**Hand-over note: enclosed nitrogen evaporator, after the visit to the residue laboratory**

The laboratory dries solvent extracts before chromatography. It wants a closed bench evaporator: tubes stand in a dry heated block while a needle blows nitrogen into each. We expect to sell 200 a year.

**Samples**
- At least 20 tubes at once, in the lab's round-bottomed 18 x 180 mm glass.
- Block from room temperature to 100 °C within 30 minutes.
- At least 0.3 L/min of nitrogen per tube, 35 °C or warmer at the needles. Part batches are common and shouldn't waste gas.
- The depth of the needles in the tubes can be set over 120 mm or more, in 0.1 mm steps. It holds if power fails.
- Tubes are loaded from above, clear of the needles. The front samples stay visible during a run.

**Safety**
- Solvents: water, ethanol, methanol, acetonitrile, hexane. The worst case is 0.5 mL/min of hexane from every tube.
- Vapour in the exhaust stays below a quarter of the explosive limit.
- Heat and gas stop if extraction fails or the enclosure is opened. Overheating is stopped even if the controls fail.
- With needles in the tubes, a 100 N tug by the operator must not bring glass against a needle.
- The liquid of a full batch, if spilled, stays inside.

**Handling**
- No hand action over 30 N.
- The empty block lifts out for cleaning. Needles come off singly for washing and autoclaving.

**Fitting in**
- A shelf hangs 650 mm above the bench. Width up to 600 mm; depth up to 520 mm over everything that sticks out. Mass up to 40 kg.
- Nitrogen at up to 8 bar through 6 mm hose; 3 m of 80 mm extraction hose; 220 V, 50 Hz through an IEC C13 lead.

**Maker**
A sheet-metal and machining shop. Its brake bends to an inside radius of one sheet thickness. At this volume it makes simple moulds and patterns, but no hardened production tools.

**Design reasoning**

**Tall tubes under a low shelf**

The tube is 180 mm long and the needle must travel at least 120 mm inside it, so tubes and needles stacked end to end set the height. I choose 25 positions, five by five at 24 mm pitch, in a block 136 mm square. Two rows of ten would meet the count, but that block is 256 mm wide. It adds 120 mm to a cabinet that comes out at 540 mm, and the limit is 600.

Loading through a lid on top is the obvious layout. With the needles raised, the plate that carries them tops out 489 mm above the bench. A tube held just over even that height reaches 670 mm, which is into the shelf. So the block rides on a drawer behind a front door. With 200 mm of travel the block's back edge comes 11 mm in front of the cabinet, and every tube lifts straight up.

Electrics could go under the chamber, but a leak would then run onto mains terminals. They go beside it, in a 208 mm console behind a steel divider.

**Moving the needles**

Either the block rises or the needles descend. The block, its heater plate, 25 tubes and their liquid weigh about 4 kg and trail heater leads. The needle head weighs about 2 kg and doesn't shake the samples, so the needles move.

A gas cylinder gives two end positions, not 0.1 mm steps. A belt drops the head when power fails. I take a stepper with a Tr8 x 2 screw: a 1.8° step is 0.01 mm. The thread's lead angle, atan(2 / 22) = 5°, is below the friction angle of brass on steel, so it holds unpowered. At 32% efficiency the 0.4 N m motor pushes 2π x 0.32 x 400 / 2 = 400 N against about 20 N of weight. That could also drive needles into a hand, so the motor's driver is fed through the door switch, ahead of the other safety contacts: at most 1.6 A for its two phases, through a 2 A contact. The needles then move only behind a shut door.

Two 8 mm hardened rods and 45 mm ball bushings guide an 8 mm aluminium carriage. Its arm reaches 125 mm forward through a slot in the chamber's back wall, which keeps motor and screw out of the chamber. Optical sensors stop it 2 mm short of each hard stop, leaving 145 mm of travel. At the top the tips stand 6 mm over the rims; at the bottom the needle hubs stop 2 mm above them.

The tube has 0.25 mm of side play in its well over about 22 mm of height, so its rim can lean 2 mm. Its bore is 15.6 mm and the needle is 2 mm, which leaves 7.8 - 1 - 2 = 4.8 mm.

For the tug, a solenoid latch could release with the needles down. Instead an 8 mm stainless bolt hangs on the carriage and drops through a shelf on the drawer's end. It is through after 4 mm of descent; the needles reach the rims after 6. At 100 N, with 40 mm of overhang below its guide, the bolt sees 4000 / 50 = 80 MPa. The drawer gives 2 mm in the slot, 1 mm in the guides and 0.3 mm in bending, so about 1.5 mm remains at the glass.

**Heat and gas**

Cartridges in the block itself would mean unplugging it for cleaning. They sit in a separate 16 mm aluminium plate, and the block lies on it over two pins. These are forward of centre, so the block seats only one way round. Block and plate weigh 2.6 kg: 2.6 x 900 x 80 / 220 W = 14 minutes before losses. Four PEEK spacers, 48 mm high, hold the plate off the tray. They leak about 0.2 W and the screws through them 1.3 W.

Each row of needles has its own gallery in a milled manifold and its own normally closed valve, so unused rows take no gas. A gallery of 6 x 5.5 mm has six times the area of its five 1.2 mm needle bores, so the needles share evenly. The carriage is the manifold's lid. A 50 W cartridge warms the manifold; 10 L/min needs only 0.2 W per kelvin.

**Vapour and spills**

The worst case is 12.5 mL/min of liquid hexane, or 2.3 L/min of vapour. A quarter of the 1.1% limit takes 840 L/min of air, and the airflow switch must open above that even at the low end of its tolerance. It is set to 3.7 m/s ± 10%, which in the fan's 76 mm bore is 906 to 1108 L/min. An 80 mm fan 25 mm thick would draw about 1000 L/min through the hose, with 44 Pa, and leave no room for that spread. So the fan is 38 mm thick, rated 220 Pa and 140 m³/h. At 1300 L/min the hose takes 44 x 1.3² = 74 Pa, and a straight line between the fan's ratings gives 97. I expect 1300 L/min, or 0.18% of vapour. Only 24 V enters the chamber, and leads cross the divider through sealing grommets. Door switch, airflow switch and a 130 °C cut-out on the plate lie in series with a safety relay's coil, so heat and gas stop without software. The relay carries the block's 220 W, the manifold's 50 W and the valves' 10 W: 11.7 A of its 20.

The drawer's tray is welded tight, with O-rings at its four screw holes. It holds over 1.2 L; 25 brimming tubes hold 0.84 L.

**What the shop makes**

- Cabinet: 1.2 mm DC01, with a 2 mm base, laser cut, bent, welded and powder coated. Every bend has a radius of one thickness, apart from the large rolled curves.
- Chamber, tray and drawer front: 304 stainless, welded and polished, because solvent and ethanol reach them.
- Block, plate, manifold: 6061, milled with stock drills and anodised.
- Needles: 316 capillary, silver soldered into turned hubs that unscrew with an 8 mm spanner.
- Door gasket: silicone from a two-plate mould, hollow so that a small ball catch can squeeze it.
- Handle: sand cast, since 200 a year doesn't carry a die.

Slides, motor, valves, flowmeter, fan, heaters, screen, supply and the toughened pane are bought. The loads add up to about 335 W on a 350 W supply, with both motor phases at full current; the relay coils and the control board are still to be added.

**Order of assembly**

Press the nuts into the sheets first, since the door's can't be reached later. Weld and coat the hood, console and door; weld the chamber. Feet, chamber and slides go on the base, then tray, heater, fan and the finished lift. Valves, hood and electrics follow, then console and rear panel. The door is hung last, on two pins, and its catch is set to the strike.

**Against the brief**

- Positions: met, 25.
- 100 °C in 30 minutes: to be tested. Paper gives 14 minutes before losses, and the running fan adds to those.
- Gas per tube: met, 0.4 L/min from a 10 L/min meter. 35 °C at the needles: to be tested.
- Part batches: met, by rows of five.
- Needle travel, steps, holding: met, 139 mm inside the tube and 0.01 mm.
- Loading and view: met. A window and five slots in the block show the front row.
- Quarter of the explosive limit: to be tested, with the airflow switch's tolerance; 16% at the expected 1300 L/min. At the lowest trip point, 906 L/min, 2.3 / 906 is 0.25%, or 23% of the limit. A switch set to 2.5 m/s would trip only at about 680 L/min, where it is 31%.
- Stops: met for the block's heat. The control board switches the gas valves and the manifold's 50 W cartridge, but both draw their current through the safety relay, so that a hung board can't keep the gas on when extraction fails; their stop is to be tested.
- Overheating: met without software, by the cut-out on the plate and a thermal fuse in the manifold's cartridge.
- 100 N tug: 1.5 mm left on paper, to be tested. The block's play on its pins takes 0.15 mm of that, and each 0.1 mm by which a tube is thinner than 18 mm takes 0.4 mm, so the lab's tubes must be measured first.
- Spill: met.
- Solvents: met for glass and stainless; the rubber seals are to be tested. Acetonitrile attacks FKM and polycarbonate, so the O-rings in tray and needle ports must change to FFKM, and the airflow switch's body to a resistant plastic.
- Hand forces: met for the block, about 25 N even with empty tubes in it. Door and drawer forces are to be tested.
- Cleaning: met for the block and the front needles. Taking off one rear needle alone, past the others, is to be tested. Steel and silver solder stand an autoclave's 134 °C; whether the O-ring on each hub does must be tried.
- Size: met, 546 wide over hinges and screw heads, 570 high, 459 deep from handle to hose spigot.
- Mass: estimated at 35 kg, to be weighed.
- Services: met for mains and hoses. The gas inlet, the regulator and the filter between them are rated 10 bar.

Weak spots that stay open: the lowest needle tip is 40 mm above the bottom of a 180 mm tube, level with about 7 mL. Small samples need shorter tubes in a taller block. After a power cut the needles must be wound up by a knob behind a rear hatch. The laboratory must be asked whether it can work with both. The door's buffers sit only 20 mm from the hinge axis, so it mustn't be forced back: the door meets their near edges first, 15 mm from the axis, and 30 N at the handle presses there with 30 x 276 / 15 = 552 N. The hinges must be worked out for that, or a stay added that stops the door farther from its axis. Silicone swells in hexane, so the gasket is a wearing part, whose life has yet to be found.

The tests called for above hold up the release.

design.py (build123d, millimetres) builds the pieces and their assembly, and ends with product, the parts list, where each made piece names the folder of its shop programs. Its other words: bodies: what moves as one, the first standing still; joins: how the copies of a body hold; joints: a tree, each at 0 in the pose drawn; after: joints that move first; holds_by: the pair that keeps a setting, or hand, or load; stops: copies that meet at the end of a range; couples: gears, screws, belts and cables; followers: pushed along until they touch; springs: their two ends; cables: drawn only; order: each copy with the way it comes from, and how far; show: about six seconds of the product at work; comes_out: pulls right out; tube: a soft hose that may be pinched shut; bends: pressed aside as the other moves; yearly: how many are made in a year; spec: the ratings, loads, sizes and flows of such a product; aside: pushed off its place meanwhile. Part 1 of 3:

FILE: design.py
"""Enclosed dry-block nitrogen evaporator, 5 x 5 positions. x = 0 is the middle of the chamber, y = 0 the front."""
from math import cos, radians, sin, sqrt, tan

from build123d import *


CUT, KEEP = Mode.SUBTRACT, Mode.INTERSECT
ON_FLOOR = (Align.CENTER, Align.CENTER, Align.MIN)
UP, DOWN, FORE, AFT, PORT, STAR = (0, 0, 1), (0, 0, -1), (0, -1, 0), (0, 1, 0), (-1, 0, 0), (1, 0, 0)

# Cabinet
T, BASE_T = 1.2, 2  # sheet; the inside radius of a bend is one thickness
LEFT, JAMB, SPLIT, RIGHT = -143, 146, 189, 397
SILL, LINTEL, TOP, REAR = 15, 385, 570, 399
DECK, LIP = SILL + BASE_T, 20
HOOD_R, KNEE, KNEE_R, BROW_R, SLOPE = 100, 376, 50, 15, 49
CONSOLE_X = (SPLIT + RIGHT) / 2
SCREEN, SCREEN_CUT, SCREEN_UP, DISPLAY = (203, 145), (192, 138), 140, (152, 84, 0.5)  # cut-out of a 7 inch panel
BUTTON_X, BUTTON_UP, PILOT_LAMP, KNOB_Z, SIGHT, SIGHT_Z = 372, 48, (-74, 50), 205, (20, 82), 261
VENT, VENT_PITCH = (50, 4), (60, 12)
# Door
DOOR_T, DOOR_GAP, DOOR_PLAY, DOOR_SWING = 17, 14, 2, 169
FRAME_Y, DOOR_Z = DOOR_T + DOOR_GAP, (SILL + LINTEL - DOOR_PLAY) / 2
MOUTH, MOUTH_Z = (194, 328, 28), 198
WINDOW, WINDOW_Z, PANE, PANE_T = (154, 230, 26), 226, (172, 248, 20), 4
TAPE_T, TAPE_FIT, SEAL_T, SEAL_FIT = 3, 2, 5, 3.4  # closed-cell polyethylene foam at pane and liner, free and squeezed
RING_Y = T + 2 * TAPE_FIT + PANE_T
GASKET, GASKET_W, GASKET_H, GASKET_WALL = (210, 344, 36), 10, 14.8, 0.6  # drawn as moulded, though the shut door flattens it by 2
REVEAL = (161, 237, 29)
HINGE_X, HINGE_Y, HINGE_ZS, LEAF_T, LEAF_H, PIN_D = LEFT, DOOR_T + DOOR_GAP / 2, (75, 320), 2, 36, 4
LEAF_HOLES, PIN_L, CLIP_GROOVE, CLIP_AT = [(13, -10), (13, 10)], 41, (3.2, 0.7), LEAF_H / 2 + 0.2
BUFFER, BUFFER_Y = (3, 10, 40), FRAME_Y + 13  # the door's edge meets them when it lies almost flat
CATCH_X, CATCH_Z, CATCH_PITCH, STRIKE_PITCH, HANDLE_PITCH = 133, 197, 51, 22, 96
CATCH, CATCH_BASE, BARREL, THROAT, CATCH_SLOT = (60, 9, 11), 1.8, 20, 5.8, (1.6, 3.4)
BALL_D, BALL_H, BALL_BORE, BALL_MOUTH, BALL_LIP, BULB_PAST = 5, 7, 5.1, 4.6, 0.4, 2.3
STRIKE, NECK, BULB_H = (34, 9, 2.5), 3, DOOR_GAP - BALL_H + BULB_PAST
BALL_AT = sqrt(BALL_D**2 - BULB_PAST**2)
SPRING_D, SPRING_WIRE, SPRING_FIT, SPRING_FREE = 4.7, 0.7, 9, 11.5  # balls and springs are packed with grease
SPRING_AT = BALL_AT + sqrt((BALL_D / 2) ** 2 - (SPRING_D / 2 - SPRING_WIRE) ** 2)
# Chamber
LINER_Y, LINER_X, BACK_Y, FLOOR, ROOF, LINER_TOP = FRAME_Y + T + SEAL_FIT, 99, 220, 29, 524, 540
DUCT_Z, DUCT_Y, SPIGOT_D, SPIGOT_L = 125, 343, 80, 39
FAN_Z, FAN_W, FAN_BORE, FAN_PITCH, FAN_T, VANE_T = 80, 80, 76, 71.5, 38, 10  # about 1300 L/min through 3 m of hose
FAN_HOLES = [(x, y) for x in (-FAN_PITCH / 2, FAN_PITCH / 2) for y in (-FAN_PITCH / 2, FAN_PITCH / 2)]
# Drawer and block
TRAVEL, SLIDE_Y, SLIDE_L, SLIDE_H, RAIL_HOLES = 200, 38, 300, 12.7, [(0, 15), (0, 165)]
TRAY_Z, TRAY_X, TRAY_END, FRONT, PULL, PULL_HOLE = FLOOR + T + SLIDE_H, 85, 245, (186, 63, 24), (88, 55, 3), (58, 24, 3)
FRONT_Z, PULL_HOLE_Z = 68.5, 65
CUP_SEAM = 0.2  # the gap at the corners of the pull's cup before they are welded
CHAIN, CHAIN_R, CHAIN_X, RETURN_X = (15, 20, 10), 28, -15, 22  # a link of the drawer's cable chain, which rolls between the slides
SHELF_Z, SHELF_L = FLOOR + T + 2 * CHAIN_R, 29
SPACER_D, SPACER_H, SPACER_SEAT, PLATE, BOLT_PITCH, BOLT_SUNK = 14, 48, (8, 1.2), (128, 128, 16), 104, 10
DOWELS, DOWEL_D, DOWEL_L, DOWEL_UP = [(-48, -36), (48, -36)], 6, 16, 7.5  # near the front, so that the block seats one way only
DOWEL_HOLE, DOWEL_MOUTH, LIFTER = (DOWEL_D + 0.3, DOWEL_UP + 1), 10.3, (12, 12)
CARTRIDGE_X, CARTRIDGE_D, CARTRIDGE_L, CARTRIDGE_DOWN = 32, 8, 90, 6
BLOCK, BLOCK_Y, BLOCK_Z = (136, 136, 50), 121, TRAY_Z + T + SPACER_H + PLATE[2]
ROWS, PITCH, WELL_D, WELL_DEEP, SLOT_W, SLOT_DEEP = 5, 24, 18.5, 33, 4, 15  # wells for 18 x 180 test tubes
TUBE_D, TUBE_L, TUBE_WALL = 18, 180, 1.2
TUBE_Z = BLOCK_Z + BLOCK[2] - WELL_DEEP + TUBE_D / 2 / sin(radians(59)) - TUBE_D / 2
LINES = [(i - ROWS // 2) * PITCH for i in range(ROWS)]
WELLS = [(x, y) for y in LINES for x in LINES]
# Needles and lift
MANIFOLD, MANIFOLD_Z, GALLERY, GROOVE = (136, 136, 16), 465, (6, 5.5), (12, 2.5, 1.6)
PORT_DEEP, PORT_TAP, PORT_PILOT, HUB_AF, HUB_H, HUB_THREAD, HUB_RELIEF = 8.5, 7, 1.5, 8, 9, 5, 1.6  # M6 flat-bottom port and fitting
HUB_TIP, HUB_GAP = (2.6, 0.8), 2.5  # the tip carries the O-ring and lands on the port's floor with the hexagon clear, so its length alone sets the squeeze
HUB_NOSE, HUB_RUN_OUT = PORT_DEEP - HUB_TIP[1], HUB_RELIEF - HUB_GAP
WARMER_X, WARMER_Z, WARMER_D, WARMER_L, WARMER_SET = 36, 5, 6, 50, 36  # the manifold is heated, and warms the gas at the needles
NEEDLE_D, NEEDLE_WALL, NEEDLE_L, NEEDLE_TOP = 2, 0.4, 155, 5
CARRIAGE_Z, CARRIAGE_T, ARM_W, HOSE_XS = MANIFOLD_Z + MANIFOLD[2], 8, 54, (-25, -18, -11, 18, 11)
LID_HOLES = [(x, y) for x in (-61, 61) for y in (-61, 0, 61)] + [(0, -61), (0, 61)]
LIFT_PLATE, ROD_X, ROD_D, WALL_X, EYE_X = (136, 50, 10), 42, 8, 50, -61
STROKE, LEAD, BUSH_L, BUSH_FLANGE, LIFT_Y = 145, 2, 45, 5, BACK_Y + T + LIFT_PLATE[1] / 2  # the stroke ends with the hubs just over the tubes
RUN, SERVICE = STROKE + 4, 120  # the sensors trip 2 before each hard stop
ARM = LIFT_Y - BLOCK_Y
BUSH_Z = CARRIAGE_Z + CARRIAGE_T + BUSH_FLANGE / 2 - BUSH_L / 2
FOOT_Z, HEAD_Z = BUSH_Z - RUN - LIFT_PLATE[2], BUSH_Z + BUSH_L
ROD_L = HEAD_Z + LIFT_PLATE[2] - FOOT_Z
BUSH_HOLES = [(x, y) for x in (-ROD_X, ROD_X) for y in (-12, 12)]
NUT_HOLES, FLAG_HOLES, EYE_HOLES = [(0, -8), (0, 8)], [(EYE_X, 9), (EYE_X, 16)], [(EYE_X, -9.5), (EYE_X, 9.5)]
MOTOR_HOLES = [(x, y) for x in (-15.5, 15.5) for y in (-15.5, 15.5)]  # NEMA 17
HOSE_CLIP_HOLES, EYELET = [(-8, 17), (8, 17)], (11, 0, 6)  # the middle of a P-clip's loop, from its screw
LOCK, LOCK_D, LOCK_L, LOCK_PIN = (60, 14), 8, 445, (3, 14)
LOCK_Z, LOCK_DROP, LOCK_SLOT = SHELF_Z + 4, 12, (16, 12)  # the bolt is through the shelf before the needles reach the tubes
LOCK_PIN_ZS = [z + LOCK_PIN[0] / 2 - LOCK_Z for z in (CARRIAGE_Z + CARRIAGE_T, FOOT_Z + LIFT_PLATE[2] + LOCK_DROP)]
HATCH, HATCH_Z, HATCH_LAP = (110, 90, 5), FOOT_Z - 55, 16  # gives a hand the motor's knob when the power is off
# Gas and electrics
VALVE_BASE, VALVE_BASE_AT, VALVE_BASE_HOLES = (40, 150, 25), (135, 275, SILL + 10), [(14, -68), (-14, 68)]
PASSAGE_D, PASSAGE_Z, VALVE_PITCH = 8.8, 14, 26  # each valve can be turned in between its neighbours
VALVE_YS = [(i - ROWS // 2) * VALVE_PITCH for i in range(ROWS)]
G18 = 9.73  # G1/8
BOARD, BOARD_AT, BOARD_T = (130, 100), (285, 110, SILL + 10), 1.6
BOARD_HOLES = [(x, y) for x in (-60, 60) for y in (-45, 45)]
PLUGS = {"supply": (-42, 42), "warmer": (-27, 42), "relay": (-13, 43), "fan": (-2, 43), "valves": (14, 43), "motor": (38, 43),
         "door": (-58, 24), "air": (-58, 12), "cut-out": (-58, -12), "safety": (-58, -24),
         "screen": (-44, -43), "data": (-27, -43), "pressure": (-11, -43), "upper": (3, -43), "lower": (17, -43), "block": (31, -43), "gas": (43, -43),
         "guarded": (58, 0)}
SUPPLY_AT, RELAY_AT, SAFETY_AT = (255, 275, DECK), (355, 230, DECK), (362, 305, DECK)
SUPPLY_HOLES, RELAY_HOLES = [(x, y) for x in (-25, 25) for y in (-75, 75)], [(0, -24), (0, 24)]


def seat(x, y, z, way):
    """A place on a face, with z along the way that a screw's head points."""
    return Plane((x, y, z), z_dir=way).location


def behind(places, grip):
    return [p * Location((0, 0, -grip), (180, 0, 0)) for p in places]


def over(origin, points, z=0, way=UP):
    return [seat(origin[0] + x, origin[1] + y, origin[2] + z, way) for x, y in points]


def at(places, piece):
    return [p * piece for p in places]


def on_slope(x, up):
    return Location((x, up * cos(radians(SLOPE)), KNEE + up * sin(radians(SLOPE))), (SLOPE, 0, 0))


def wall(y, x=0, z=0):
    return Plane.XZ.offset(-y).shift_origin((x, y, z))


# Places of the units
SCREEN_AT, BUTTON_AT = on_slope(CONSOLE_X, SCREEN_UP), on_slope(BUTTON_X, BUTTON_UP)
CLAMPS = [SCREEN_AT * Rot(0, 0, a) * Pos(x, SCREEN_CUT[1] / 2 - 1, -T) for a in (0, 180) for x in (-60, 60)]
METER_AT, SWITCH_AT = Pos(CONSOLE_X, T, KNOB_Z), seat(CATCH_X, FRAME_Y, LINTEL - 12, FORE)
CATCH_AT = Plane((CATCH_X, DOOR_T, CATCH_Z), x_dir=UP, z_dir=AFT).location
STRIKE_AT = Plane((CATCH_X, FRAME_Y, CATCH_Z), x_dir=UP, z_dir=FORE).location
HANDLE_AT = Plane((CATCH_X, 0, CATCH_Z), x_dir=UP, z_dir=FORE).location
BARRELS = [seat(CATCH_X, DOOR_T + BALL_H, CATCH_Z, way) for way in (UP, DOWN)]
HINGES = [Pos(HINGE_X, HINGE_Y, z) for z in HINGE_ZS]
BUFFERS = [Pos(LEFT - BUFFER[0] / 2, BUFFER_Y, z) for z in HINGE_ZS]
SLIDES = [Pos(x, SLIDE_Y, FLOOR + T) for x in (-BOLT_PITCH / 2, BOLT_PITCH / 2)]
BOLTS = [(x, y) for x in (-BOLT_PITCH / 2, BOLT_PITCH / 2) for y in (-BOLT_PITCH / 2, BOLT_PITCH / 2)]
PLATE_END, PLATE_MID = BLOCK_Y + PLATE[1] / 2, BLOCK_Z - PLATE[2] / 2
CUT_OUT_AT, PROBE_AT = seat(0, PLATE_END, PLATE_MID, AFT), seat(0, BLOCK_Y, BLOCK_Z - PLATE[2], DOWN)
CARTRIDGES = [seat(x, PLATE_END, BLOCK_Z - CARTRIDGE_DOWN, AFT) for x in (-CARTRIDGE_X, CARTRIDGE_X)]
CHAIN_ENDS = [Pos(CHAIN_X, TRAY_END + 14, SHELF_Z), Pos(CHAIN_X, TRAY_END + 14 - TRAVEL / 2, FLOOR + T)]
MANIFOLD_AT, LOCK_AT = Pos(0, BLOCK_Y, MANIFOLD_Z), Pos(LOCK[0], LIFT_Y + LOCK[1], LOCK_Z)
WARMER_SEAT, SENSOR_SEAT = (seat(x, MANIFOLD[1] / 2, WARMER_Z, AFT) for x in (WARMER_X, -WARMER_X))
PASSAGE_ENDS = [seat(0, s * VALVE_BASE[1] / 2, PASSAGE_Z, (0, s, 0)) for s in (-1, 1)]
FEED_AT, BLANK_AT = (Pos(VALVE_BASE_AT) * p for p in PASSAGE_ENDS)
P_CLIPS = [Location((x, LIFT_Y + y, CARRIAGE_Z + CARRIAGE_T), (0, 0, 180 * (x < 0))) for x, y in HOSE_CLIP_HOLES] + [Pos(RETURN_X - EYELET[0], 295, FLOOR + T)]
GLAND_AT = seat(RETURN_X, 325, DUCT_Z + T, UP)
GROMMETS = [seat(SPLIT - T / 2, y, 70, STAR) for y in (120, 190, 320)]
MAINS_AT, DATA_AT = Location((345, REAR + T, 90), (-90, 0, 0)), seat(250, REAR + T, 90, AFT)
GAS_AT, REGULATOR_AT = seat(365, REAR + T, 260, AFT), Location((260, REAR, 260), (-90, 0, 0))
FILTER_AT, GAUGE_AT = REGULATOR_AT * seat(16, 0, -20, STAR), REGULATOR_AT * seat(0, 16, -20, AFT)
EARTHS = {"Base": seat(330, 320, SILL, UP), "Divider": seat(SPLIT - T, 355, 120, STAR), "Console rib": seat(SPLIT, 17, 70, STAR),
          "Rear panel": seat(300, REAR + T, 60, FORE)}
EARTH_SEATS = [p * Pos(0, 0, BASE_T if sheet == "Base" else T) for sheet, p in EARTHS.items()]

# Seats of the screws
FEET = [seat(x, y, SILL, DOWN) for x in (LEFT + 70, RIGHT - 70) for y in (60, 360)]
LEFT_SCREWS, RIGHT_SCREWS = ([seat(x, y, SILL + 13, way) for y in (70, 360)] for x, way in ((LEFT, PORT), (RIGHT, STAR)))
DIVIDER_SCREWS = [seat(SPLIT - 12, y, SILL, DOWN) for y in (70, 360)]
RIB_SCREWS = [seat(SPLIT + T, y, z, STAR) for y, z in ((17, 100), (17, 340), (280, TOP - 16))]
REAR_SEATS = {name: [seat(x, REAR + T, z, AFT) for x in xs for z in zs] for name, xs, zs in (
    ("Hood side", [LEFT + 12], (70, 300, 530)), ("Divider", [SPLIT - 12], (70, 300, 530)), ("Console side", [RIGHT - 12], (70, 300, 530)),
    ("Hood skin", [0], [TOP - 12]), ("Console skin", [CONSOLE_X], [TOP - 12]), ("Base", (-70, CONSOLE_X), [SILL + 13]))}
REAR_SCREWS = sum(REAR_SEATS.values(), [])
ROOF_SEATS = [[seat(s * (LINER_X + T), y, ROOF + 10, (s, 0, 0)) for y in (60, 195)] for s in (-1, 1)]
ROOF_SCREWS = sum(ROOF_SEATS, [])
FAN_SCREWS = [seat(x, DUCT_Y + T + VANE_T + FAN_T + BASE_T, FAN_Z + z, AFT) for x, z in FAN_HOLES]
RAIL_SCREWS = [p * Pos(x, y, T) for p in SLIDES for x, y in RAIL_HOLES]
WALL_SCREWS = [seat(x, BACK_Y, z + LIFT_PLATE[2] / 2, FORE) for z in (FOOT_Z, HEAD_Z) for x in (-WALL_X, WALL_X)]
FRAME_HINGE_SCREWS = [p * seat(x, DOOR_GAP / 2 - LEAF_T, z, FORE) for p in HINGES for x, z in LEAF_HOLES]
DOOR_HINGE_SCREWS = [p * seat(x, LEAF_T - DOOR_GAP / 2, z, AFT) for p in HINGES for x, z in LEAF_HOLES]
STRIKE_SCREWS = [STRIKE_AT * Pos(s * STRIKE_PITCH / 2, 0, STRIKE[2]) for s in (-1, 1)]
CATCH_SCREWS = [CATCH_AT * Pos(s * CATCH_PITCH / 2, 0, CATCH_BASE) for s in (-1, 1)]
HANDLE_SCREWS = [CATCH_AT * Pos(s * HANDLE_PITCH / 2) for s in (-1, 1)]
MIRROR_SCREWS = [seat(s * GASKET[0] / 2, DOOR_T + T, DOOR_Z + z, AFT) for s in (-1, 1) for z in (-110, 0, 110)]
METER_SCREWS = [METER_AT * seat(13 + T, 20, z, STAR) for z in (0, 112)]
MAINS_SCREWS = [MAINS_AT * Pos(x, 0, 3) for x in (-20, 20)]
SUPPLY_SCREWS = over(SUPPLY_AT, SUPPLY_HOLES, -BASE_T, DOWN)
RELAY_SCREWS = over(RELAY_AT, RELAY_HOLES, 4) + over(SAFETY_AT, RELAY_HOLES, 4)
HATCH_SCREWS = [seat(s * (HATCH[0] + HATCH_LAP) / 2, REAR + 2 * T, HATCH_Z, AFT) for s in (-1, 1)]
CHAIN_SCREWS, CLIP_SCREWS = ([p * Pos(0, 0, 2) for p in places] for places in (CHAIN_ENDS, P_CLIPS))
PLATE_SCREWS = over((0, BLOCK_Y, BLOCK_Z), BOLTS, -BOLT_SUNK)
LID_SCREWS = over((0, BLOCK_Y, CARRIAGE_Z), LID_HOLES, CARRIAGE_T)
ELBOWS = [Pos(x, BLOCK_Y + y, CARRIAGE_Z + CARRIAGE_T) for x, y in zip(HOSE_XS, LINES)]
VALVES = [Pos(VALVE_BASE_AT) * Pos(0, y, VALVE_BASE[2]) for y in VALVE_YS]

# Self-clinching nuts and standoffs, by the sheet that they are pressed into
M4_NUTS = {name: behind(places, T + (BASE_T if name == "Base" else T)) for name, places in REAR_SEATS.items()}
M4_NUTS["Base"] += behind(FEET, BASE_T) + behind(LEFT_SCREWS + RIGHT_SCREWS, T + BASE_T) + behind(RELAY_SCREWS, 4 + BASE_T)
M4_NUTS["Divider"] += behind(DIVIDER_SCREWS, BASE_T + T) + behind(RIB_SCREWS, 2 * T)
M4_NUTS["Liner roof"] = behind(ROOF_SCREWS, 2 * T)
M4_NUTS["Liner floor"] = behind(FAN_SCREWS, BASE_T + FAN_T + VANE_T + T)
M3_NUTS = {"Door frame": behind(FRAME_HINGE_SCREWS, LEAF_T + T) + behind(STRIKE_SCREWS, STRIKE[2] + T),
           "Door panel": behind(DOOR_HINGE_SCREWS, LEAF_T + T) + behind(CATCH_SCREWS, CATCH_BASE + T) + behind(MIRROR_SCREWS, 2 * T),
           "Rear panel": behind(MAINS_SCREWS, 3 + T) + behind(HATCH_SCREWS, 2 * T), "Tray end": behind(CHAIN_ENDS[:1], BASE_T)}
LINER_POSTS, CHAIN_POSTS = ([Pos(p.position.X, p.position.Y, SILL) for p in places] for places in (RAIL_SCREWS, [CHAIN_ENDS[1], P_CLIPS[2]]))
VALVE_POSTS, BOARD_POSTS = over(VALVE_BASE_AT, VALVE_BASE_HOLES, -10), over(BOARD_AT, BOARD_HOLES, -10)


# Features that many pieces share
def holes(places, d, reach=5):
    with Locations(*places):
        Cylinder(d / 2, 2 * reach, mode=CUT)


def nut_holes(name):
    for table, d in ((M4_NUTS, 5.4), (M3_NUTS, 4.2)):
        if name in table:
            holes(table[name], d)
    if name in EARTHS:
        holes([EARTHS[name]], 4)


def rounds(*steps, mode=Mode.ADD):
    """Cylinders along z, each (diameter, from, to)."""
    for d, z0, z1 in steps:
        with Locations((0, 0, z0)):
            Cylinder(d / 2, z1 - z0, align=ON_FLOOR, mode=mode)


def slab(xs, ys, zs, mode=Mode.ADD):
    with Locations((xs[0], ys[0], zs[0])):
        Box(xs[1] - xs[0], ys[1] - ys[0], zs[1] - zs[0], align=Align.MIN, mode=mode)


def hexagon(af, z0, z1, mode=Mode.ADD):
    with BuildSketch(Plane.XY.offset(z0)) as section:
        RegularPolygon(af / 2, 6, major_radius=False)
    extrude(section.sketch, z1 - z0, mode=mode)


def rounded(plane, size, depth, grow=0, mode=Mode.ADD):
    """A rectangle (width, height, corner radius), grown all round, extruded to the back of its plane."""
    with BuildSketch(plane) as section:
        RectangleRounded(size[0] + 2 * grow, size[1] + 2 * grow, size[2] + grow)
    extrude(section.sketch, -depth, mode=mode)


def flange(start, end, inward, up, height=LIP, t=T, ears=0):
    """A square bend and its leg; start and end lie on the outside corner, and the leg runs past them by its ears."""
    run = Vector(end) - Vector(start)
    plane = Plane(start, x_dir=inward, z_dir=Vector(inward).cross(Vector(up)))
    with BuildSketch(plane) as bend:
        with Locations((2 * t, 2 * t)):
            Circle(2 * t)
            Circle(t, mode=CUT)
        Rectangle(2 * t, 2 * t, align=Align.MIN, mode=KEEP)
    extrude(bend.sketch, run.length, dir=run)
    with BuildSketch(Plane(Vector(start) - run.normalized() * ears, x_dir=inward, z_dir=plane.z_dir)) as leg:
        with Locations((0, 2 * t)):
            Rectangle(t, height - 2 * t, align=Align.MIN)
    extrude(leg.sketch, run.length + 2 * ears, dir=run)


def drilled(places, d, deep, point=118):
    """Blind holes; deep is the depth of the full diameter."""
    with Locations(*places):
        rounds((d, -deep, 0), mode=CUT)
        if point < 180:
            with Locations(Location((0, 0, -deep), (180, 0, 0))):
                Cone(d / 2, 0, d / 2 / tan(radians(point / 2)), align=ON_FLOOR, mode=CUT)


def tapped(places, d, core, deep, more):
    drilled(places, core, deep + more)
    drilled(places, d, deep, 180)


def reamed(places, d, drill, deep):
    tapped(places, d, drill, deep, 1)


def profile(console, inset, x):
    """The side view of hood or console, so far inside its skin."""
    knee = KNEE - inset * tan(radians(45 - SLOPE / 2))
    brow = inset + (TOP - inset - knee) / tan(radians(SLOPE))
    corners = [((inset, knee), KNEE_R), ((brow, TOP - inset), BROW_R)] if console else [((inset, TOP - inset), HOOD_R)]
    with BuildSketch(Plane.YZ.offset(x)) as side:
        Polygon((inset, SILL), (REAR - 2 * T, SILL), (REAR - 2 * T, TOP - inset), *[c for c, _ in corners[::-1]], align=None)
        for corner, radius in corners:
            fillet(side.vertices().sort_by_distance(corner)[0], max(radius - inset, T))
    return side.sketch


# Cabinet
def make_base():
    x0, x1, y0, bend = LEFT + T, RIGHT - T, FRAME_Y + T + 0.5, 2 * BASE_T
    with BuildPart() as base:
        slab((x0 + bend, x1 - bend), (y0, REAR - bend), (SILL, DECK))
        slab((JAMB + 2 * T, x1 - bend), (T + bend, y0), (SILL, DECK))
        flange((x0, 40, SILL), (x0, REAR - 10, SILL), STAR, UP, 22, BASE_T)
        flange((x1, 12, SILL), (x1, REAR - 10, SILL), PORT, UP, 22, BASE_T)
        flange((SPLIT + 8, T, SILL), (RIGHT - 10, T, SILL), AFT, UP, 22, BASE_T)
        for a, b in ((LEFT + 25, SPLIT - 25), (SPLIT + 8, RIGHT - 25)):
            flange((a, REAR, SILL), (b, REAR, SILL), FORE, UP, 22, BASE_T)
        nut_holes("Base")
        holes(DIVIDER_SCREWS + SUPPLY_SCREWS, 4.5)
        holes(LINER_POSTS + VALVE_POSTS, 7.1)
        holes(BOARD_POSTS + CHAIN_POSTS, 4.2)
    return base.part


def make_hood_skin():
    with BuildPart() as skin:
        extrude(profile(False, 0, LEFT), SPLIT - LEFT, dir=STAR)
        extrude(profile(False, T, LEFT), SPLIT - LEFT, dir=STAR, mode=CUT)
        slab((LEFT, JAMB), (0, T), (SILL, LINTEL), CUT)
        flange((LEFT, REAR, TOP), (SPLIT, REAR, TOP), FORE, DOWN)
        nut_holes("Hood skin")
    return skin.part


def make_hood_side():
    with BuildPart() as side:
        extrude(profile(False, T, LEFT), T, dir=STAR)
        slab((LEFT, LEFT + T), (0, FRAME_Y), (SILL, LINTEL), CUT)
        flange((LEFT, REAR, 40), (LEFT, REAR, TOP - LIP - 2), FORE, STAR)
        nut_holes("Hood side")
        holes(LEFT_SCREWS, 4.5)
    return side.part


def make_divider():
    with BuildPart() as side:
        extrude(profile(False, T, SPLIT), T, dir=PORT)
        slab((SPLIT - T, SPLIT), (0, REAR), (SILL, DECK + 2 * T), CUT)
        flange((SPLIT, REAR, 40), (SPLIT, REAR, TOP - LIP - 2), FORE, PORT)
        flange((SPLIT, 40, DECK), (SPLIT, REAR - 15, DECK), UP, PORT)
        nut_holes("Divider")
        holes(GROMMETS, 25)
    return side.part


def make_door_frame():
    with BuildPart() as frame:
        slab((LEFT + T, JAMB - T), (FRAME_Y, FRAME_Y + T), (SILL, LINTEL - T))
        flange((LEFT + T, FRAME_Y + T, LINTEL + T), (JAMB - T, FRAME_Y + T, LINTEL + T), DOWN, FORE, FRAME_Y)
        flange((JAMB + T, FRAME_Y + T, SILL), (JAMB + T, FRAME_Y + T, LINTEL - T), PORT, FORE, FRAME_Y)
        rounded(wall(FRAME_Y, 0, MOUTH_Z), MOUTH, T, mode=CUT)
        nut_holes("Door frame")
        holes([SWITCH_AT], 8.2)
    return frame.part


def make_console_skin():
    with BuildPart() as skin:
        extrude(profile(True, 0, SPLIT), RIGHT - SPLIT, dir=STAR)
        extrude(profile(True, T, SPLIT), RIGHT - SPLIT, dir=STAR, mode=CUT)
        flange((SPLIT, REAR, TOP), (RIGHT, REAR, TOP), FORE, DOWN)
        rounded(Plane(SCREEN_AT), (*SCREEN_CUT, 1), T, mode=CUT)
        with BuildSketch(wall(0, CONSOLE_X, SIGHT_Z)):
            SlotOverall(SIGHT[1], SIGHT[0], rotation=90)
        extrude(amount=-T, mode=CUT)
        holes([BUTTON_AT], 22.3)
        holes([seat(CONSOLE_X, 0, KNOB_Z, FORE)], 14)
        nut_holes("Console skin")
    return skin.part


def make_console_side():
    with BuildPart() as side:
        extrude(profile(True, T, RIGHT), T, dir=PORT)
        flange((RIGHT, REAR, 40), (RIGHT, REAR, TOP - LIP - 2), FORE, PORT)
        nut_holes("Console side")
        holes(RIGHT_SCREWS, 4.5)
    return side.part


def make_console_rib():
    with BuildPart() as rib:
        extrude(profile(True, T, SPLIT), T, dir=STAR)
        extrude(profile(True, 28, SPLIT), T, dir=STAR, mode=CUT)
        slab((SPLIT, SPLIT + T), (0, REAR), (SILL, 45), CUT)
        holes(RIB_SCREWS, 4.5)
        nut_holes("Console rib")
    return rib.part


def make_meter_bracket():
    with BuildPart() as bracket:
        slab((13 + 2 * T, 38), (0, T), (-14, 126))
        flange((13, 0, -14), (13, 0, 126), STAR, AFT, 28)
        holes([METER_AT.inverse() * p for p in METER_SCREWS], 4.5)
    return bracket.part


def make_rear_panel():
    with BuildPart() as panel:
        rounded(wall(REAR, (LEFT + RIGHT) / 2, (SILL + TOP) / 2), (RIGHT - LEFT, TOP - SILL, 2), T)
        with BuildSketch(wall(REAR)):
            with Locations((CONSOLE_X, 160), (CONSOLE_X, 470)), GridLocations(*VENT_PITCH, 2, 5):
                SlotOverall(*VENT)
            with Locations(((LEFT + SPLIT) / 2, 440)), GridLocations(*VENT_PITCH, 4, 14):  # lets in the air that the fan draws
                SlotOverall(*VENT)
        extrude(amount=-T, mode=CUT)
        rounded(Plane(MAINS_AT), (28, 32, 2), T, mode=CUT)
        rounded(wall(REAR, 0, HATCH_Z), HATCH, T, mode=CUT)
        for place, d in ((seat(0, REAR, FAN_Z, AFT), SPIGOT_D + 2), (GAS_AT, 14.3), (REGULATOR_AT, 22.3), (DATA_AT, 22.3)):
            holes([place], d)
        holes(REAR_SCREWS, 4.5)
        nut_holes("Rear panel")
    return panel.part


def make_hatch():
    with BuildPart() as hatch:
        rounded(wall(REAR + T, 0, HATCH_Z), HATCH, T, HATCH_LAP)
        holes(HATCH_SCREWS, 3.4)
    return hatch.part


# Chamber
def make_liner_front():
    with BuildPart() as front:
        rounded(wall(LINER_Y, 0, (DECK + LINER_TOP) / 2), (2 * LINER_X + 24, LINER_TOP - DECK, 2), T)
        rounded(wall(LINER_Y, 0, MOUTH_Z), MOUTH, T, mode=CUT)
    return front.part


def make_liner_seal():
    with BuildPart() as seal:
        rounded(Plane.XZ, MOUTH, SEAL_T, 8)
        rounded(Plane.XZ, MOUTH, SEAL_T, 1, CUT)
    return seal.part


def make_liner_side():
    with BuildPart() as side:
        slab((0, T), (LINER_Y + T, BACK_Y + T), (DECK, LINER_TOP))
        slab((0, T), (BACK_Y, DUCT_Y + T), (DECK, DUCT_Z + T))
        holes([Pos(LINER_X + T) * p for p in ROOF_SEATS[0]], 4.5)
    return side.part


def make_liner_floor():
    with BuildPart() as floor:
        slab((-LINER_X, LINER_X), (LINER_Y + T, DUCT_Y - T), (FLOOR, FLOOR + T))
        flange((-LINER_X, DUCT_Y + T, FLOOR), (LINER_X, DUCT_Y + T, FLOOR), FORE, UP, DUCT_Z - FLOOR)
        holes(RAIL_SCREWS, 4.5)  # the screws through the floor are bedded in sealant
        holes([CHAIN_ENDS[1], P_CLIPS[2]], 3.2)
        nut_holes("Liner floor")
        holes([seat(0, DUCT_Y, FAN_Z, AFT)], FAN_BORE)
    return floor.part


def make_liner_back():
    with BuildPart() as back:
        slab((-LINER_X, LINER_X), (BACK_Y, BACK_Y + T), (DUCT_Z + 2 * T, LINER_TOP))
        flange((-LINER_X, BACK_Y, DUCT_Z), (LINER_X, BACK_Y, DUCT_Z), UP, AFT, DUCT_Y + T - BACK_Y)
        slot_z = CARRIAGE_Z - RUN - 4  # the arm's slot also lets in the air that the fan draws
        rounded(wall(BACK_Y, 0, LINER_TOP), (ARM_W + 6, 2 * (LINER_TOP - slot_z), 3), T, mode=CUT)
        holes(WALL_SCREWS, 4.5)
        holes([GLAND_AT], 16.3)
        holes([LOCK_AT * Pos(0, 0, DUCT_Z - LOCK_Z)], LOCK_D + 1.5)
    return back.part


def make_liner_roof():
    with BuildPart() as roof:
        y0, y1 = LINER_Y + T + 0.3, BACK_Y - 0.3
        slab((2 * T - LINER_X, LINER_X - 2 * T), (y0, y1), (ROOF, ROOF + T))
        for s in (-1, 1):
            flange((s * LINER_X, y0, ROOF), (s * LINER_X, y1, ROOF), (-s, 0, 0), UP, LINER_TOP - ROOF)
        nut_holes("Liner roof")
    return roof.part


def make_spigot_flange():
    with BuildPart() as plate:
        rounded(Plane.XZ, (FAN_W, FAN_W, 4), BASE_T, 3)
        with BuildSketch(Plane.XZ):
            for row, length in enumerate((20, 59, 72, FAN_BORE, 72, 59, 20), -3):
                with Locations((0, 11 * row)):
                    SlotOverall(length, 9)
        extrude(amount=-BASE_T, mode=CUT)
        holes([seat(x, 0, z, AFT) for x, z in FAN_HOLES], 4.5)
    return plate.part


def make_sleeve(d, wall_t, length):
    with BuildPart() as sleeve:
        rounds((d, 0, length))
        rounds((d - 2 * wall_t, 0, length), mode=CUT)
    return sleeve.part


def make_spigot():  # takes an 80 mm extraction hose
    return make_sleeve(SPIGOT_D, 1.5, SPIGOT_L)


# Door
def make_door_pan():
    x0, x1, z0, z1, bend = LEFT, JAMB - DOOR_PLAY, SILL, LINTEL - DOOR_PLAY, 2 * T
    with BuildPart() as pan:
        slab((x0 + bend, x1 - bend), (0, T), (z0 + bend, z1 - bend))
        for x, inward in ((x0, STAR), (x1, PORT)):
            flange((x, 0, z0 + bend), (x, 0, z1 - bend), inward, AFT, DOOR_T, ears=bend)
        for z, inward in ((z0, UP), (z1, DOWN)):
            flange((x0 + bend, 0, z), (x1 - bend, 0, z), inward, AFT, DOOR_T, ears=T / 2)
        rounded(wall(0, 0, WINDOW_Z), WINDOW, T, mode=CUT)
        holes(behind(HANDLE_SCREWS, DOOR_T), 4.5)
    return pan.part


def make_door_panel():
    with BuildPart() as panel:
        slab((LEFT + T, JAMB - DOOR_PLAY - T), (DOOR_T - T, DOOR_T), (SILL + T, LINTEL - DOOR_PLAY - T))
        rounded(wall(DOOR_T - T, 0, WINDOW_Z), PANE, T, 3, CUT)
        holes(HANDLE_SCREWS, 4.5)
        nut_holes("Door panel")
    return panel.part


def make_pane():
    with BuildPart() as pane:
        rounded(Plane.XY.offset(PANE_T), PANE, PANE_T)
    return pane.part


def make_pane_seal():
    with BuildPart() as seal:
        rounded(Plane.XZ, PANE, TAPE_T)
        rounded(Plane.XZ, WINDOW, TAPE_T, 0.5, CUT)
    return seal.part


def make_pane_ring():  # the reveal's foot, which bears on the inner seal
    with BuildPart() as ring:
        rounded(wall(RING_Y, 0, WINDOW_Z), PANE, T)
        rounded(wall(RING_Y, 0, WINDOW_Z), REVEAL, T, -T, CUT)
    return ring.part


def make_reveal():
    y = RING_Y + T
    with BuildPart() as reveal:
        rounded(wall(y, 0, WINDOW_Z), REVEAL, DOOR_T - y)
        rounded(wall(y, 0, WINDOW_Z), REVEAL, DOOR_T - y, -T, CUT)
        slab((-0.3, 0.3), (y, DOOR_T), (WINDOW_Z, TOP), CUT)  # welded seam
    return reveal.part


def make_mirror_plate():
    with BuildPart() as plate:
        rounded(wall(DOOR_T, 0, DOOR_Z), GASKET, T, GASKET_W / 2 + 1.5)
        rounded(wall(DOOR_T, 0, WINDOW_Z), REVEAL, T, -T, CUT)
        holes(MIRROR_SCREWS, 3.4)
    return plate.part


def make_door_gasket():
    r = GASKET_W / 2
    with BuildPart() as gasket:
        with BuildSketch() as ring:
            RectangleRounded(*GASKET)
        with BuildSketch(Plane.XZ.shift_origin((GASKET[0] / 2, 0, 0)), mode=Mode.PRIVATE) as arch:
            Rectangle(GASKET_W + 3, T, align=(Align.CENTER, Align.MIN))
            for inset, mode in ((0, Mode.ADD), (GASKET_WALL, CUT)):  # hollow, so that the catch can squeeze it
                with BuildLine():
                    Polyline((r - inset, GASKET_H - r), (r - inset + 0.2, 0), (inset - r - 0.2, 0), (inset - r, GASKET_H - r))
                    ThreePointArc((inset - r, GASKET_H - r), (0, GASKET_H - inset), (r - inset, GASKET_H - r))
                make_face(mode=mode)
        sweep(arch.sketch, ring.sketch.wire(), is_frenet=False)
        slab((-1.5, 1.5), (GASKET[1] / 2, GASKET[1]), (0, T / 2), CUT)  # lets the air out of the hollow
    return gasket.part


def make_hinge_leaf():
    r, face, knuckle = (PIN_D + 0.1) / 2, DOOR_GAP / 2, LEAF_H / 4 - 0.2
    with BuildPart() as leaf:
        slab((r + 2 * LEAF_T, 19.5), (face - LEAF_T, face), (-LEAF_H / 2, LEAF_H / 2))
        for z in (-knuckle, LEAF_H / 2 - knuckle):
            flange((r, face, z), (r, face, z + knuckle), STAR, FORE, face, LEAF_T)
            with BuildSketch(Plane.XZ):
                with Locations((r, z)):
                    Rectangle(LEAF_T, knuckle, align=Align.MIN)
            revolve(axis=-Axis.Z, revolution_arc=280)
        holes([seat(x, face, z, AFT) for x, z in LEAF_HOLES], 3.4)
    return leaf.part


def make_hinge_pin():
    with BuildPart() as pin:
        rounds((PIN_D, 0, CLIP_AT), (CLIP_GROOVE[0], CLIP_AT, CLIP_AT + CLIP_GROOVE[1]), (PIN_D, CLIP_AT + CLIP_GROOVE[1], PIN_L / 2))
        chamfer(pin.edges().sort_by(Axis.Z)[-1], 0.3)
        mirror(about=Plane.XY)
    return pin.part


def handle_body():
    half = HANDLE_PITCH / 2
    bow = [(half, 1, 90, 11, 10), (half - 0.5, 8, 82, 9.5, 8.5), (half - 4, 15.5, 45, 8.5, 7.5), (half - 12, 19.5, 14, 9.5, 7.5), (half - 28, 21.3, 3, 12.5, 8.5)]
    stations = [(-x, z, a, w, t) for x, z, a, w, t in bow] + [(0, 21.6, 0, 13.5, 9)] + [(x, z, -a, w, t) for x, z, a, w, t in bow[::-1]]
    with BuildPart() as handle:
        for x, z, angle, wide, thick in stations:
            with BuildSketch(Plane((x, 0, z), x_dir=AFT, z_dir=(cos(radians(angle)), 0, sin(radians(angle))))):
                Ellipse(wide / 2, thick / 2)
        loft()
        with Locations((-half - 4, 0), (half + 4, 0)):
            Cone(10.5, 9.8, 2.5, rotation=(0, 0, 30), align=ON_FLOOR)
            with Locations((0, 0, 2.5)):
                Cone(9.8, 0, 2, rotation=(0, 0, 30), align=ON_FLOOR)
    return handle.part


def make_handle():
    with BuildPart() as handle:
        add(handle_body())
        tapped([seat(s * HANDLE_PITCH / 2, 0, 0, DOWN) for s in (-1, 1)], 4, 3.3, 6.5, 1.1)
    return handle.part


def make_handle_spacer():  # tacked to the inner panel before the door is closed
    return make_sleeve(8, 1.5, DOOR_T - 2 * T)


def make_catch_body():
    with BuildPart() as body:
        Box(2 * BARREL, *CATCH[1:], align=ON_FLOOR)
        fillet(body.edges().filter_by(Axis.X).group_by(Axis.Z)[-1], 4)
        Box(*CATCH[:2], CATCH_BASE, align=ON_FLOOR)
        slab((-THROAT / 2, THROAT / 2), (-5, 5), (CATCH_BASE, CATCH[2]), CUT)
        ends = [seat(s * BARREL, 0, BALL_H, (s, 0, 0)) for s in (-1, 1)]
        for d, deep in ((6, 6.5), (BALL_BORE, BARREL - THROAT / 2 - BALL_LIP), (BALL_MOUTH, BARREL)):
            drilled(ends, d, deep, 180)
        with BuildSketch(), GridLocations(CATCH_PITCH, 0, 2, 1):  # slots, to set it to the strike
            SlotCenterToCenter(*CATCH_SLOT)
        extrude(amount=CATCH_BASE, mode=CUT)
    return body.part


def make_catch_spring():
    return make_sleeve(SPRING_D, SPRING_WIRE, SPRING_FIT)


def strike_outline():
    with BuildSketch() as outline:
        Rectangle(STRIKE[0], STRIKE[2], align=(Align.CENTER, Align.MIN))
        Rectangle(NECK, BULB_H, align=(Align.CENTER, Align.MIN))
        with Locations((0, BULB_H)):
            Circle(BALL_D / 2)
        fillet([v for v in outline.vertices() if abs(abs(v.X) - NECK / 2) < 0.01], 1.3)
    return outline.sketch


def make_strike():
    with BuildPart() as strike:
        extrude(Plane.XZ * strike_outline(), STRIKE[1] / 2, both=True)
        with Locations(*[(s * STRIKE_PITCH / 2, 0, STRIKE[2]) for s in (-1, 1)]):
            CounterSinkHole(1.7, 3.4, counter_sink_angle=90)
    return strike.part


# Drawer
def make_tray():
    y0, high = FRAME_Y + BASE_T, FRONT_Z + FRONT[1] / 2 - TRAY_Z
    with BuildPart() as tray:
        slab((2 * T - TRAY_X, TRAY_X - 2 * T), (y0, TRAY_END), (TRAY_Z, TRAY_Z + T))
        for s in (-1, 1):
            flange((s * TRAY_X, y0, TRAY_Z), (s * TRAY_X, TRAY_END, TRAY_Z), (-s, 0, 0), UP, high)
        holes(over((0, BLOCK_Y, TRAY_Z), BOLTS), 4.5)
    return tray.part


def make_tray_end():  # its shelf carries the cable chain and takes the lock bolt
    with BuildPart() as end:
        slab((-TRAY_X, TRAY_X), (TRAY_END, TRAY_END + BASE_T), (TRAY_Z, SHELF_Z - 2 * BASE_T))
        flange((-TRAY_X, TRAY_END, SHELF_Z), (TRAY_X, TRAY_END, SHELF_Z), DOWN, AFT, SHELF_L, BASE_T)
        with BuildSketch(Plane(LOCK_AT).offset(SHELF_Z - LOCK_Z)):
            SlotOverall(*LOCK_SLOT)
        extrude(amount=-BASE_T, mode=CUT)
        nut_holes("Tray end")
    return end.part


def make_drawer_front():
    with BuildPart() as front:
        with BuildSketch(wall(FRAME_Y, 0, FRONT_Z)) as face:
            Rectangle(*FRONT[:2])
            fillet(face.vertices().group_by(Axis.Y)[0], FRONT[2])
            fillet(face.vertices().group_by(Axis.Y)[-1], 1.5)
        extrude(amount=-BASE_T)
        rounded(wall(FRAME_Y, 0, PULL_HOLE_Z), PULL_HOLE, BASE_T, mode=CUT)
    return front.part


def make_pull_plate():
    with BuildPart() as plate:
        with Locations((0, FRONT_Z - 1 - PULL_HOLE_Z)):
            Box(*PULL, align=ON_FLOOR)
        chamfer(plate.edges().group_by(Axis.Z)[-1], 2)
        rounded(Plane.XY.offset(PULL[2]), PULL_HOLE, PULL[2], mode=CUT)
    return plate.part


def make_pull_cup():  # part of the tray's wall: its corners and their reliefs are welded tight
    x, y0, y1, bend = PULL_HOLE[0] / 2 + 3, FRAME_Y + BASE_T, FRAME_Y + 20, 2 * T
    z0, z1 = PULL_HOLE_Z - PULL_HOLE[1] / 2 - 2, PULL_HOLE_Z + PULL_HOLE[1] / 2 + 14  # room for finger tips behind the plate
    with BuildPart() as cup:
        slab((bend - x, x - bend), (y1 - T, y1), (z0 + bend, z1 - bend))
        for s in (-1, 1):
            flange((s * x, y1, z0 + bend), (s * x, y1, z1 - bend), (-s, 0, 0), FORE, y1 - y0, ears=T - CUP_SEAM)
        for z, inward in ((z0, UP), (z1, DOWN)):
            flange((bend - x, y1, z), (x - bend, y1, z), inward, FORE, y1 - y0, ears=bend)
    return cup.part


def make_spacer():  # an O-ring in its foot seals the tray's screw hole
    with BuildPart() as spacer:
        rounds((SPACER_D, 0, SPACER_H))
        rounds((4.5, 0, SPACER_H), (SPACER_SEAT[0], 0, SPACER_SEAT[1]), mode=CUT)
    return spacer.part


def make_heater_plate():
    with BuildPart() as plate:
        rounded(Plane.XY, (*PLATE[:2], 2), PLATE[2])
        with Locations(*BOLTS):
            CounterBoreHole(2.25, 4, BOLT_SUNK)
        reamed(DOWELS, DOWEL_D - 0.03, DOWEL_D - 0.2, DOWEL_L - DOWEL_UP + 0.5)
        holes([(0, 0)], 8, PLATE[2])
        reamed([seat(x, PLATE[1] / 2, -CARTRIDGE_DOWN, AFT) for x in (-CARTRIDGE_X, CARTRIDGE_X)], CARTRIDGE_D, CARTRIDGE_D - 0.2, CARTRIDGE_L + 0.5)
        drilled([seat(x, 30, -PLATE[2], DOWN) for x in (-CARTRIDGE_X, CARTRIDGE_X)], 4, PLATE[2] - CARTRIDGE_DOWN, 180)
        tapped([seat(0, PLATE[1] / 2, -PLATE[2] / 2, AFT)], 4, 3.3, 7.5, 1.2)
    return plate.part


def make_block():
    cone, high = WELL_D / 2 / tan(radians(59)), BLOCK[2]
    with BuildPart() as block:
        rounded(Plane.XY.offset(high), (*BLOCK[:2], 2), high)
        drilled([(x, y, high) for x, y in WELLS], WELL_D, WELL_DEEP - cone)
        with Locations(*[(x, y, high - 0.6) for x, y in WELLS]):
            Cone(WELL_D / 2, WELL_D / 2 + 0.6, 0.6, align=ON_FLOOR, mode=CUT)
        with BuildSketch(wall(-BLOCK[1] / 2, 0, high)), GridLocations(PITCH, 0, ROWS, 1):
            SlotOverall(2 * WELL_DEEP, SLOT_W, rotation=90)
        extrude(amount=-SLOT_DEEP, mode=CUT)
        drilled([seat(x, y, 0, DOWN) for x, y in DOWELS], *DOWEL_HOLE)
        with Locations(*DOWELS):
            Cone(DOWEL_MOUTH / 2, 0, DOWEL_MOUTH / 2, align=ON_FLOOR, mode=CUT)
        tapped([(*LIFTER, high)], 6, 5, 12, 2)  # takes the M6 rod by which a hot block is lifted
    return block.part

def make_test_tube():
    r = TUBE_D / 2
    with BuildPart() as tube:
        with BuildSketch(Plane.XZ):
            with Locations((0, TUBE_L)):
                SlotOverall(2 * TUBE_L, TUBE_D, rotation=90)
                SlotOverall(2 * (TUBE_L - TUBE_WALL), TUBE_D - 2 * TUBE_WALL, rotation=90, mode=CUT)
            Rectangle(r, TUBE_L, align=Align.MIN, mode=KEEP)
        revolve()
    return tube.part


# Needles and lift
def make_manifold():
    high, span = MANIFOLD[2], LINES[-1] - LINES[0]
    with BuildPart() as manifold:
        rounded(Plane.XY.offset(high), (*MANIFOLD[:2], 2), high)
        with BuildSketch(Plane.XY.offset(high)), GridLocations(0, PITCH, 1, ROWS):  # one gallery a row
            SlotCenterToCenter(span, GALLERY[0])
        extrude(amount=-GALLERY[1], mode=CUT)
        with BuildSketch(Plane.XY.offset(high)), GridLocations(0, PITCH, 1, ROWS):
            SlotCenterToCenter(span, GROOVE[0] + GROOVE[1])
            SlotCenterToCenter(span, GROOVE[0] - GROOVE[1], mode=CUT)
        extrude(amount=-GROOVE[2], mode=CUT)
        for d, deep in ((6, PORT_TAP), (5, PORT_DEEP), (PORT_PILOT, high)):
            drilled([seat(x, y, 0, DOWN) for x, y in WELLS], d, deep, 180)
        tapped([(x, y, high) for x, y in LID_HOLES], 4, 3.3, 9.5, 1.5)
        reamed([WARMER_SEAT], WARMER_D, WARMER_D - 0.2, WARMER_L + 0.5)
        drilled([(WARMER_X, WARMER_SET, high)], 4, high - WARMER_Z, 180)
        tapped([SENSOR_SEAT], 4, 3.3, 7.5, 1.2)
    return manifold.part


def make_needle_hub():
    with BuildPart() as hub:
        hexagon(HUB_AF, 2 - HUB_H, -HUB_GAP)
        rounds((6, -HUB_H, -HUB_GAP), (4.7, -HUB_GAP, HUB_NOSE), (6, HUB_RUN_OUT, HUB_THREAD - 0.65), (HUB_TIP[0], HUB_NOSE, PORT_DEEP))
        with Locations((0, 0, HUB_THREAD - 0.65)):
            Cone(3, 4.7 / 2, 0.65, align=ON_FLOOR)
        drilled([seat(0, 0, -HUB_H, DOWN)], NEEDLE_D + 0.1, HUB_H + NEEDLE_TOP)
        rounds((NEEDLE_D - 2 * NEEDLE_WALL, 0, PORT_DEEP), mode=CUT)
    return hub.part


def make_needle():
    return make_sleeve(NEEDLE_D, NEEDLE_WALL, NEEDLE_L)


def carriage_outline():
    with BuildSketch() as outline:
        Rectangle(*MANIFOLD[:2])
        Rectangle(ARM_W, ARM, align=(Align.CENTER, Align.MIN))
        with Locations((0, ARM + 1)):
            Rectangle(MANIFOLD[0], 42)
        fillet(outline.vertices(), 4)
    return outline.sketch


def make_carriage():  # the manifold's lid and its arm
    with BuildPart() as carriage:
        extrude(carriage_outline(), CARRIAGE_T)
        holes(LID_HOLES, 4.5, CARRIAGE_T)
        holes(list(zip(HOSE_XS, LINES)), 5, CARRIAGE_T)
        with Locations((0, ARM)):
            holes([(-ROD_X, 0), (ROD_X, 0)], 15.5, CARRIAGE_T)  # bushings and nut are set to the rods before their screws are tightened
            holes([(0, 0)], 10.6, CARRIAGE_T)
            holes([LOCK], LOCK_D + 1.5, CARRIAGE_T)
            holes(BUSH_HOLES + NUT_HOLES + FLAG_HOLES + HOSE_CLIP_HOLES, 3, CARRIAGE_T)
    return carriage.part


def make_lift_plate():
    high = LIFT_PLATE[2]
    with BuildPart() as plate:
        Box(*LIFT_PLATE, align=ON_FLOOR)
        for places, d in (([(0, 0)], 22.5), ([(-ROD_X, 0), (ROD_X, 0)], ROD_D - 0.03), ([LOCK], LOCK_D + 0.5), (MOTOR_HOLES, 3.4), (EYE_HOLES, 3)):
            holes(places, d, high)
        tapped([seat(x, -LIFT_PLATE[1] / 2, high / 2, FORE) for x in (-WALL_X, WALL_X)], 4, 3.3, 10, 1.5)
    return plate.part


def make_guide_rod():
    with BuildPart() as rod:
        rounds((ROD_D, 0, ROD_L))
        chamfer(rod.edges().filter_by(GeomType.CIRCLE), 0.5)
    return rod.part


def make_flag():
    with BuildPart() as flag:
        slab((EYE_X - 6, EYE_X + 6), (2 * T - T / 2, 20), (0, T))
        flange((EYE_X - 6, -T / 2, 0), (EYE_X + 6, -T / 2, 0), AFT, UP, 14)
        slab((EYE_X - 12, EYE_X), (-T / 2, T / 2), (5, 14))
        slab((EYE_X - 21, EYE_X - 12), (-T / 2, T / 2), (-35, 24))
        holes(FLAG_HOLES, 3.4)
    return flag.part


def make_lock_bolt():  # drops through the tray's shelf by its weight; only the carriage, at the top of its stroke, lifts it out
    with BuildPart() as bolt:
        rounds((LOCK_D, 0, LOCK_L))
        holes([seat(0, 0, z, AFT) for z in LOCK_PIN_ZS], LOCK_PIN[0])
    return bolt.part


def make_valve_base():
    high = VALVE_BASE[2]
    with BuildPart() as base:
        Box(*VALVE_BASE, align=ON_FLOOR)
        holes(PASSAGE_ENDS[:1], PASSAGE_D, VALVE_BASE[1])
        drilled(PASSAGE_ENDS, G18, 10, 180)
        drilled([(0, y, high) for y in VALVE_YS], 5, high - PASSAGE_Z, 180)
        holes(VALVE_BASE_HOLES, 4.5, high)
    return base.part


def make_control_board():
    with BuildPart() as board:
        Box(*BOARD, BOARD_T, align=ON_FLOOR)
        holes(BOARD_HOLES, 3.2)
    return board.part


# Standard parts
def make_screw(kind, d, length):
    with BuildPart() as screw:
        rounds((d, -length, 0))
        if kind == "cap":
            rounds((1.5 * d + 1, 0, d))
        elif kind == "sunk":
            Cone(d / 2, 1.12 * d, 0.62 * d, align=(Align.CENTER, Align.CENTER, Align.MAX))
        elif kind == "button":
            rounds((1.9 * d, 0, 0.55 * d))
            fillet(screw.edges().sort_by(Axis.Z)[-1], 0.45 * d)
        top = screw.part.bounding_box().max.Z
        hexagon({"cap": d - 1 if d > 3 else 2.5, "set": d / 2}.get(kind, 0.5 * d + 0.5), top - 0.4 * d, top, CUT)
    return screw.part


def make_round(*steps, bore=0):
    with BuildPart() as part:
        rounds(*steps)
        if bore:
            rounds((bore, min(s[1] for s in steps), max(s[2] for s in steps)), mode=CUT)
    return part.part


def make_nut(d, af, high):
    with BuildPart() as nut:
        hexagon(af, 0, high)
        rounds((d, 0, high), mode=CUT)
    return nut.part


def make_fitting(af, high, *steps, bore=0):
    """A hexagon that stands on z = 0, with round steps above and below it."""
    with BuildPart() as part:
        hexagon(af, 0, high)
        rounds(*steps)
        if bore:
            rounds((bore, -100, 100), mode=CUT)
    return part.part


def make_e_clip():
    with BuildPart() as clip:
        rounds((7, 0, 0.6))
        rounds((3.2, 0, 0.6), mode=CUT)
        slab((0, 4), (-1.35, 1.35), (0, 0.6), CUT)
    return clip.part


def make_block_pin():
    with BuildPart() as pin:
        rounds((DOWEL_D, 0, DOWEL_L - 3))
        with Locations((0, 0, DOWEL_L - 3)):
            Cone(DOWEL_D / 2, DOWEL_D / 2 - 3 * tan(radians(30)), 3, align=ON_FLOOR)
    return pin.part


def make_p_clip():
    with BuildPart() as clip:
        slab((-4, EYELET[0]), (-4, 4), (0, 2))
        with Locations(seat(*EYELET, AFT)):
            rounds((11.8, -4, 4))
            rounds((9.8, -4, 4), mode=CUT)
        holes([(0, 0)], 3.4)
    return clip.part


def make_gallery_ring():
    with BuildPart() as ring:
        with BuildSketch() as track:
            SlotCenterToCenter(LINES[-1] - LINES[0], GROOVE[0])
        with BuildSketch(Plane.YZ.shift_origin((0, GROOVE[0] / 2, 0)), mode=Mode.PRIVATE) as cord:
            Circle(1)
        sweep(cord.sketch, track.sketch.wire())
    return ring.part


# Bought units
def make_slide_rail():
    with BuildPart() as rail:
        slab((-17.5, 17.5), (0, SLIDE_L), (0, 11))
        slab((-10.1, 10.1), (0, SLIDE_L - 2), (T, 11), CUT)
        slab((-14.1, 14.1), (0, SLIDE_L - 2), (6.9, 9.1), CUT)
        slab((-5, 5), (SLIDE_L - TRAVEL - 14, SLIDE_L - TRAVEL - 8), (T, 5.5))
        holes(RAIL_HOLES, 4.5)
    return rail.part


def make_slide_runner():
    with BuildPart() as runner:
        slab((-10, 10), (0, SLIDE_L - 2), (6, SLIDE_H))
        slab((-14, 14), (0, SLIDE_L - 2), (7, 9))
        slab((-5, 5), (SLIDE_L - 8, SLIDE_L - 2), (3.8, 6))
        holes(RAIL_HOLES, 9, SLIDE_H)
        holes([(0, BLOCK_Y - SLIDE_Y + y) for _, y in BOLTS[:2]], 4, SLIDE_H)
    return runner.part


def make_chain_end():
    with BuildPart() as end:
        Box(*CHAIN, align=ON_FLOOR)
        slab((-5, 5), (-CHAIN[1] / 2, CHAIN[1] / 2), (2, CHAIN[2]), CUT)
        holes([(0, 0)], 3.4)
    return end.part


def make_cartridge(d, length):
    """A heater whose insulated leads leave through a potted end."""
    return make_round((d - 0.05, -length, 0), (d - 1, 0, 5))
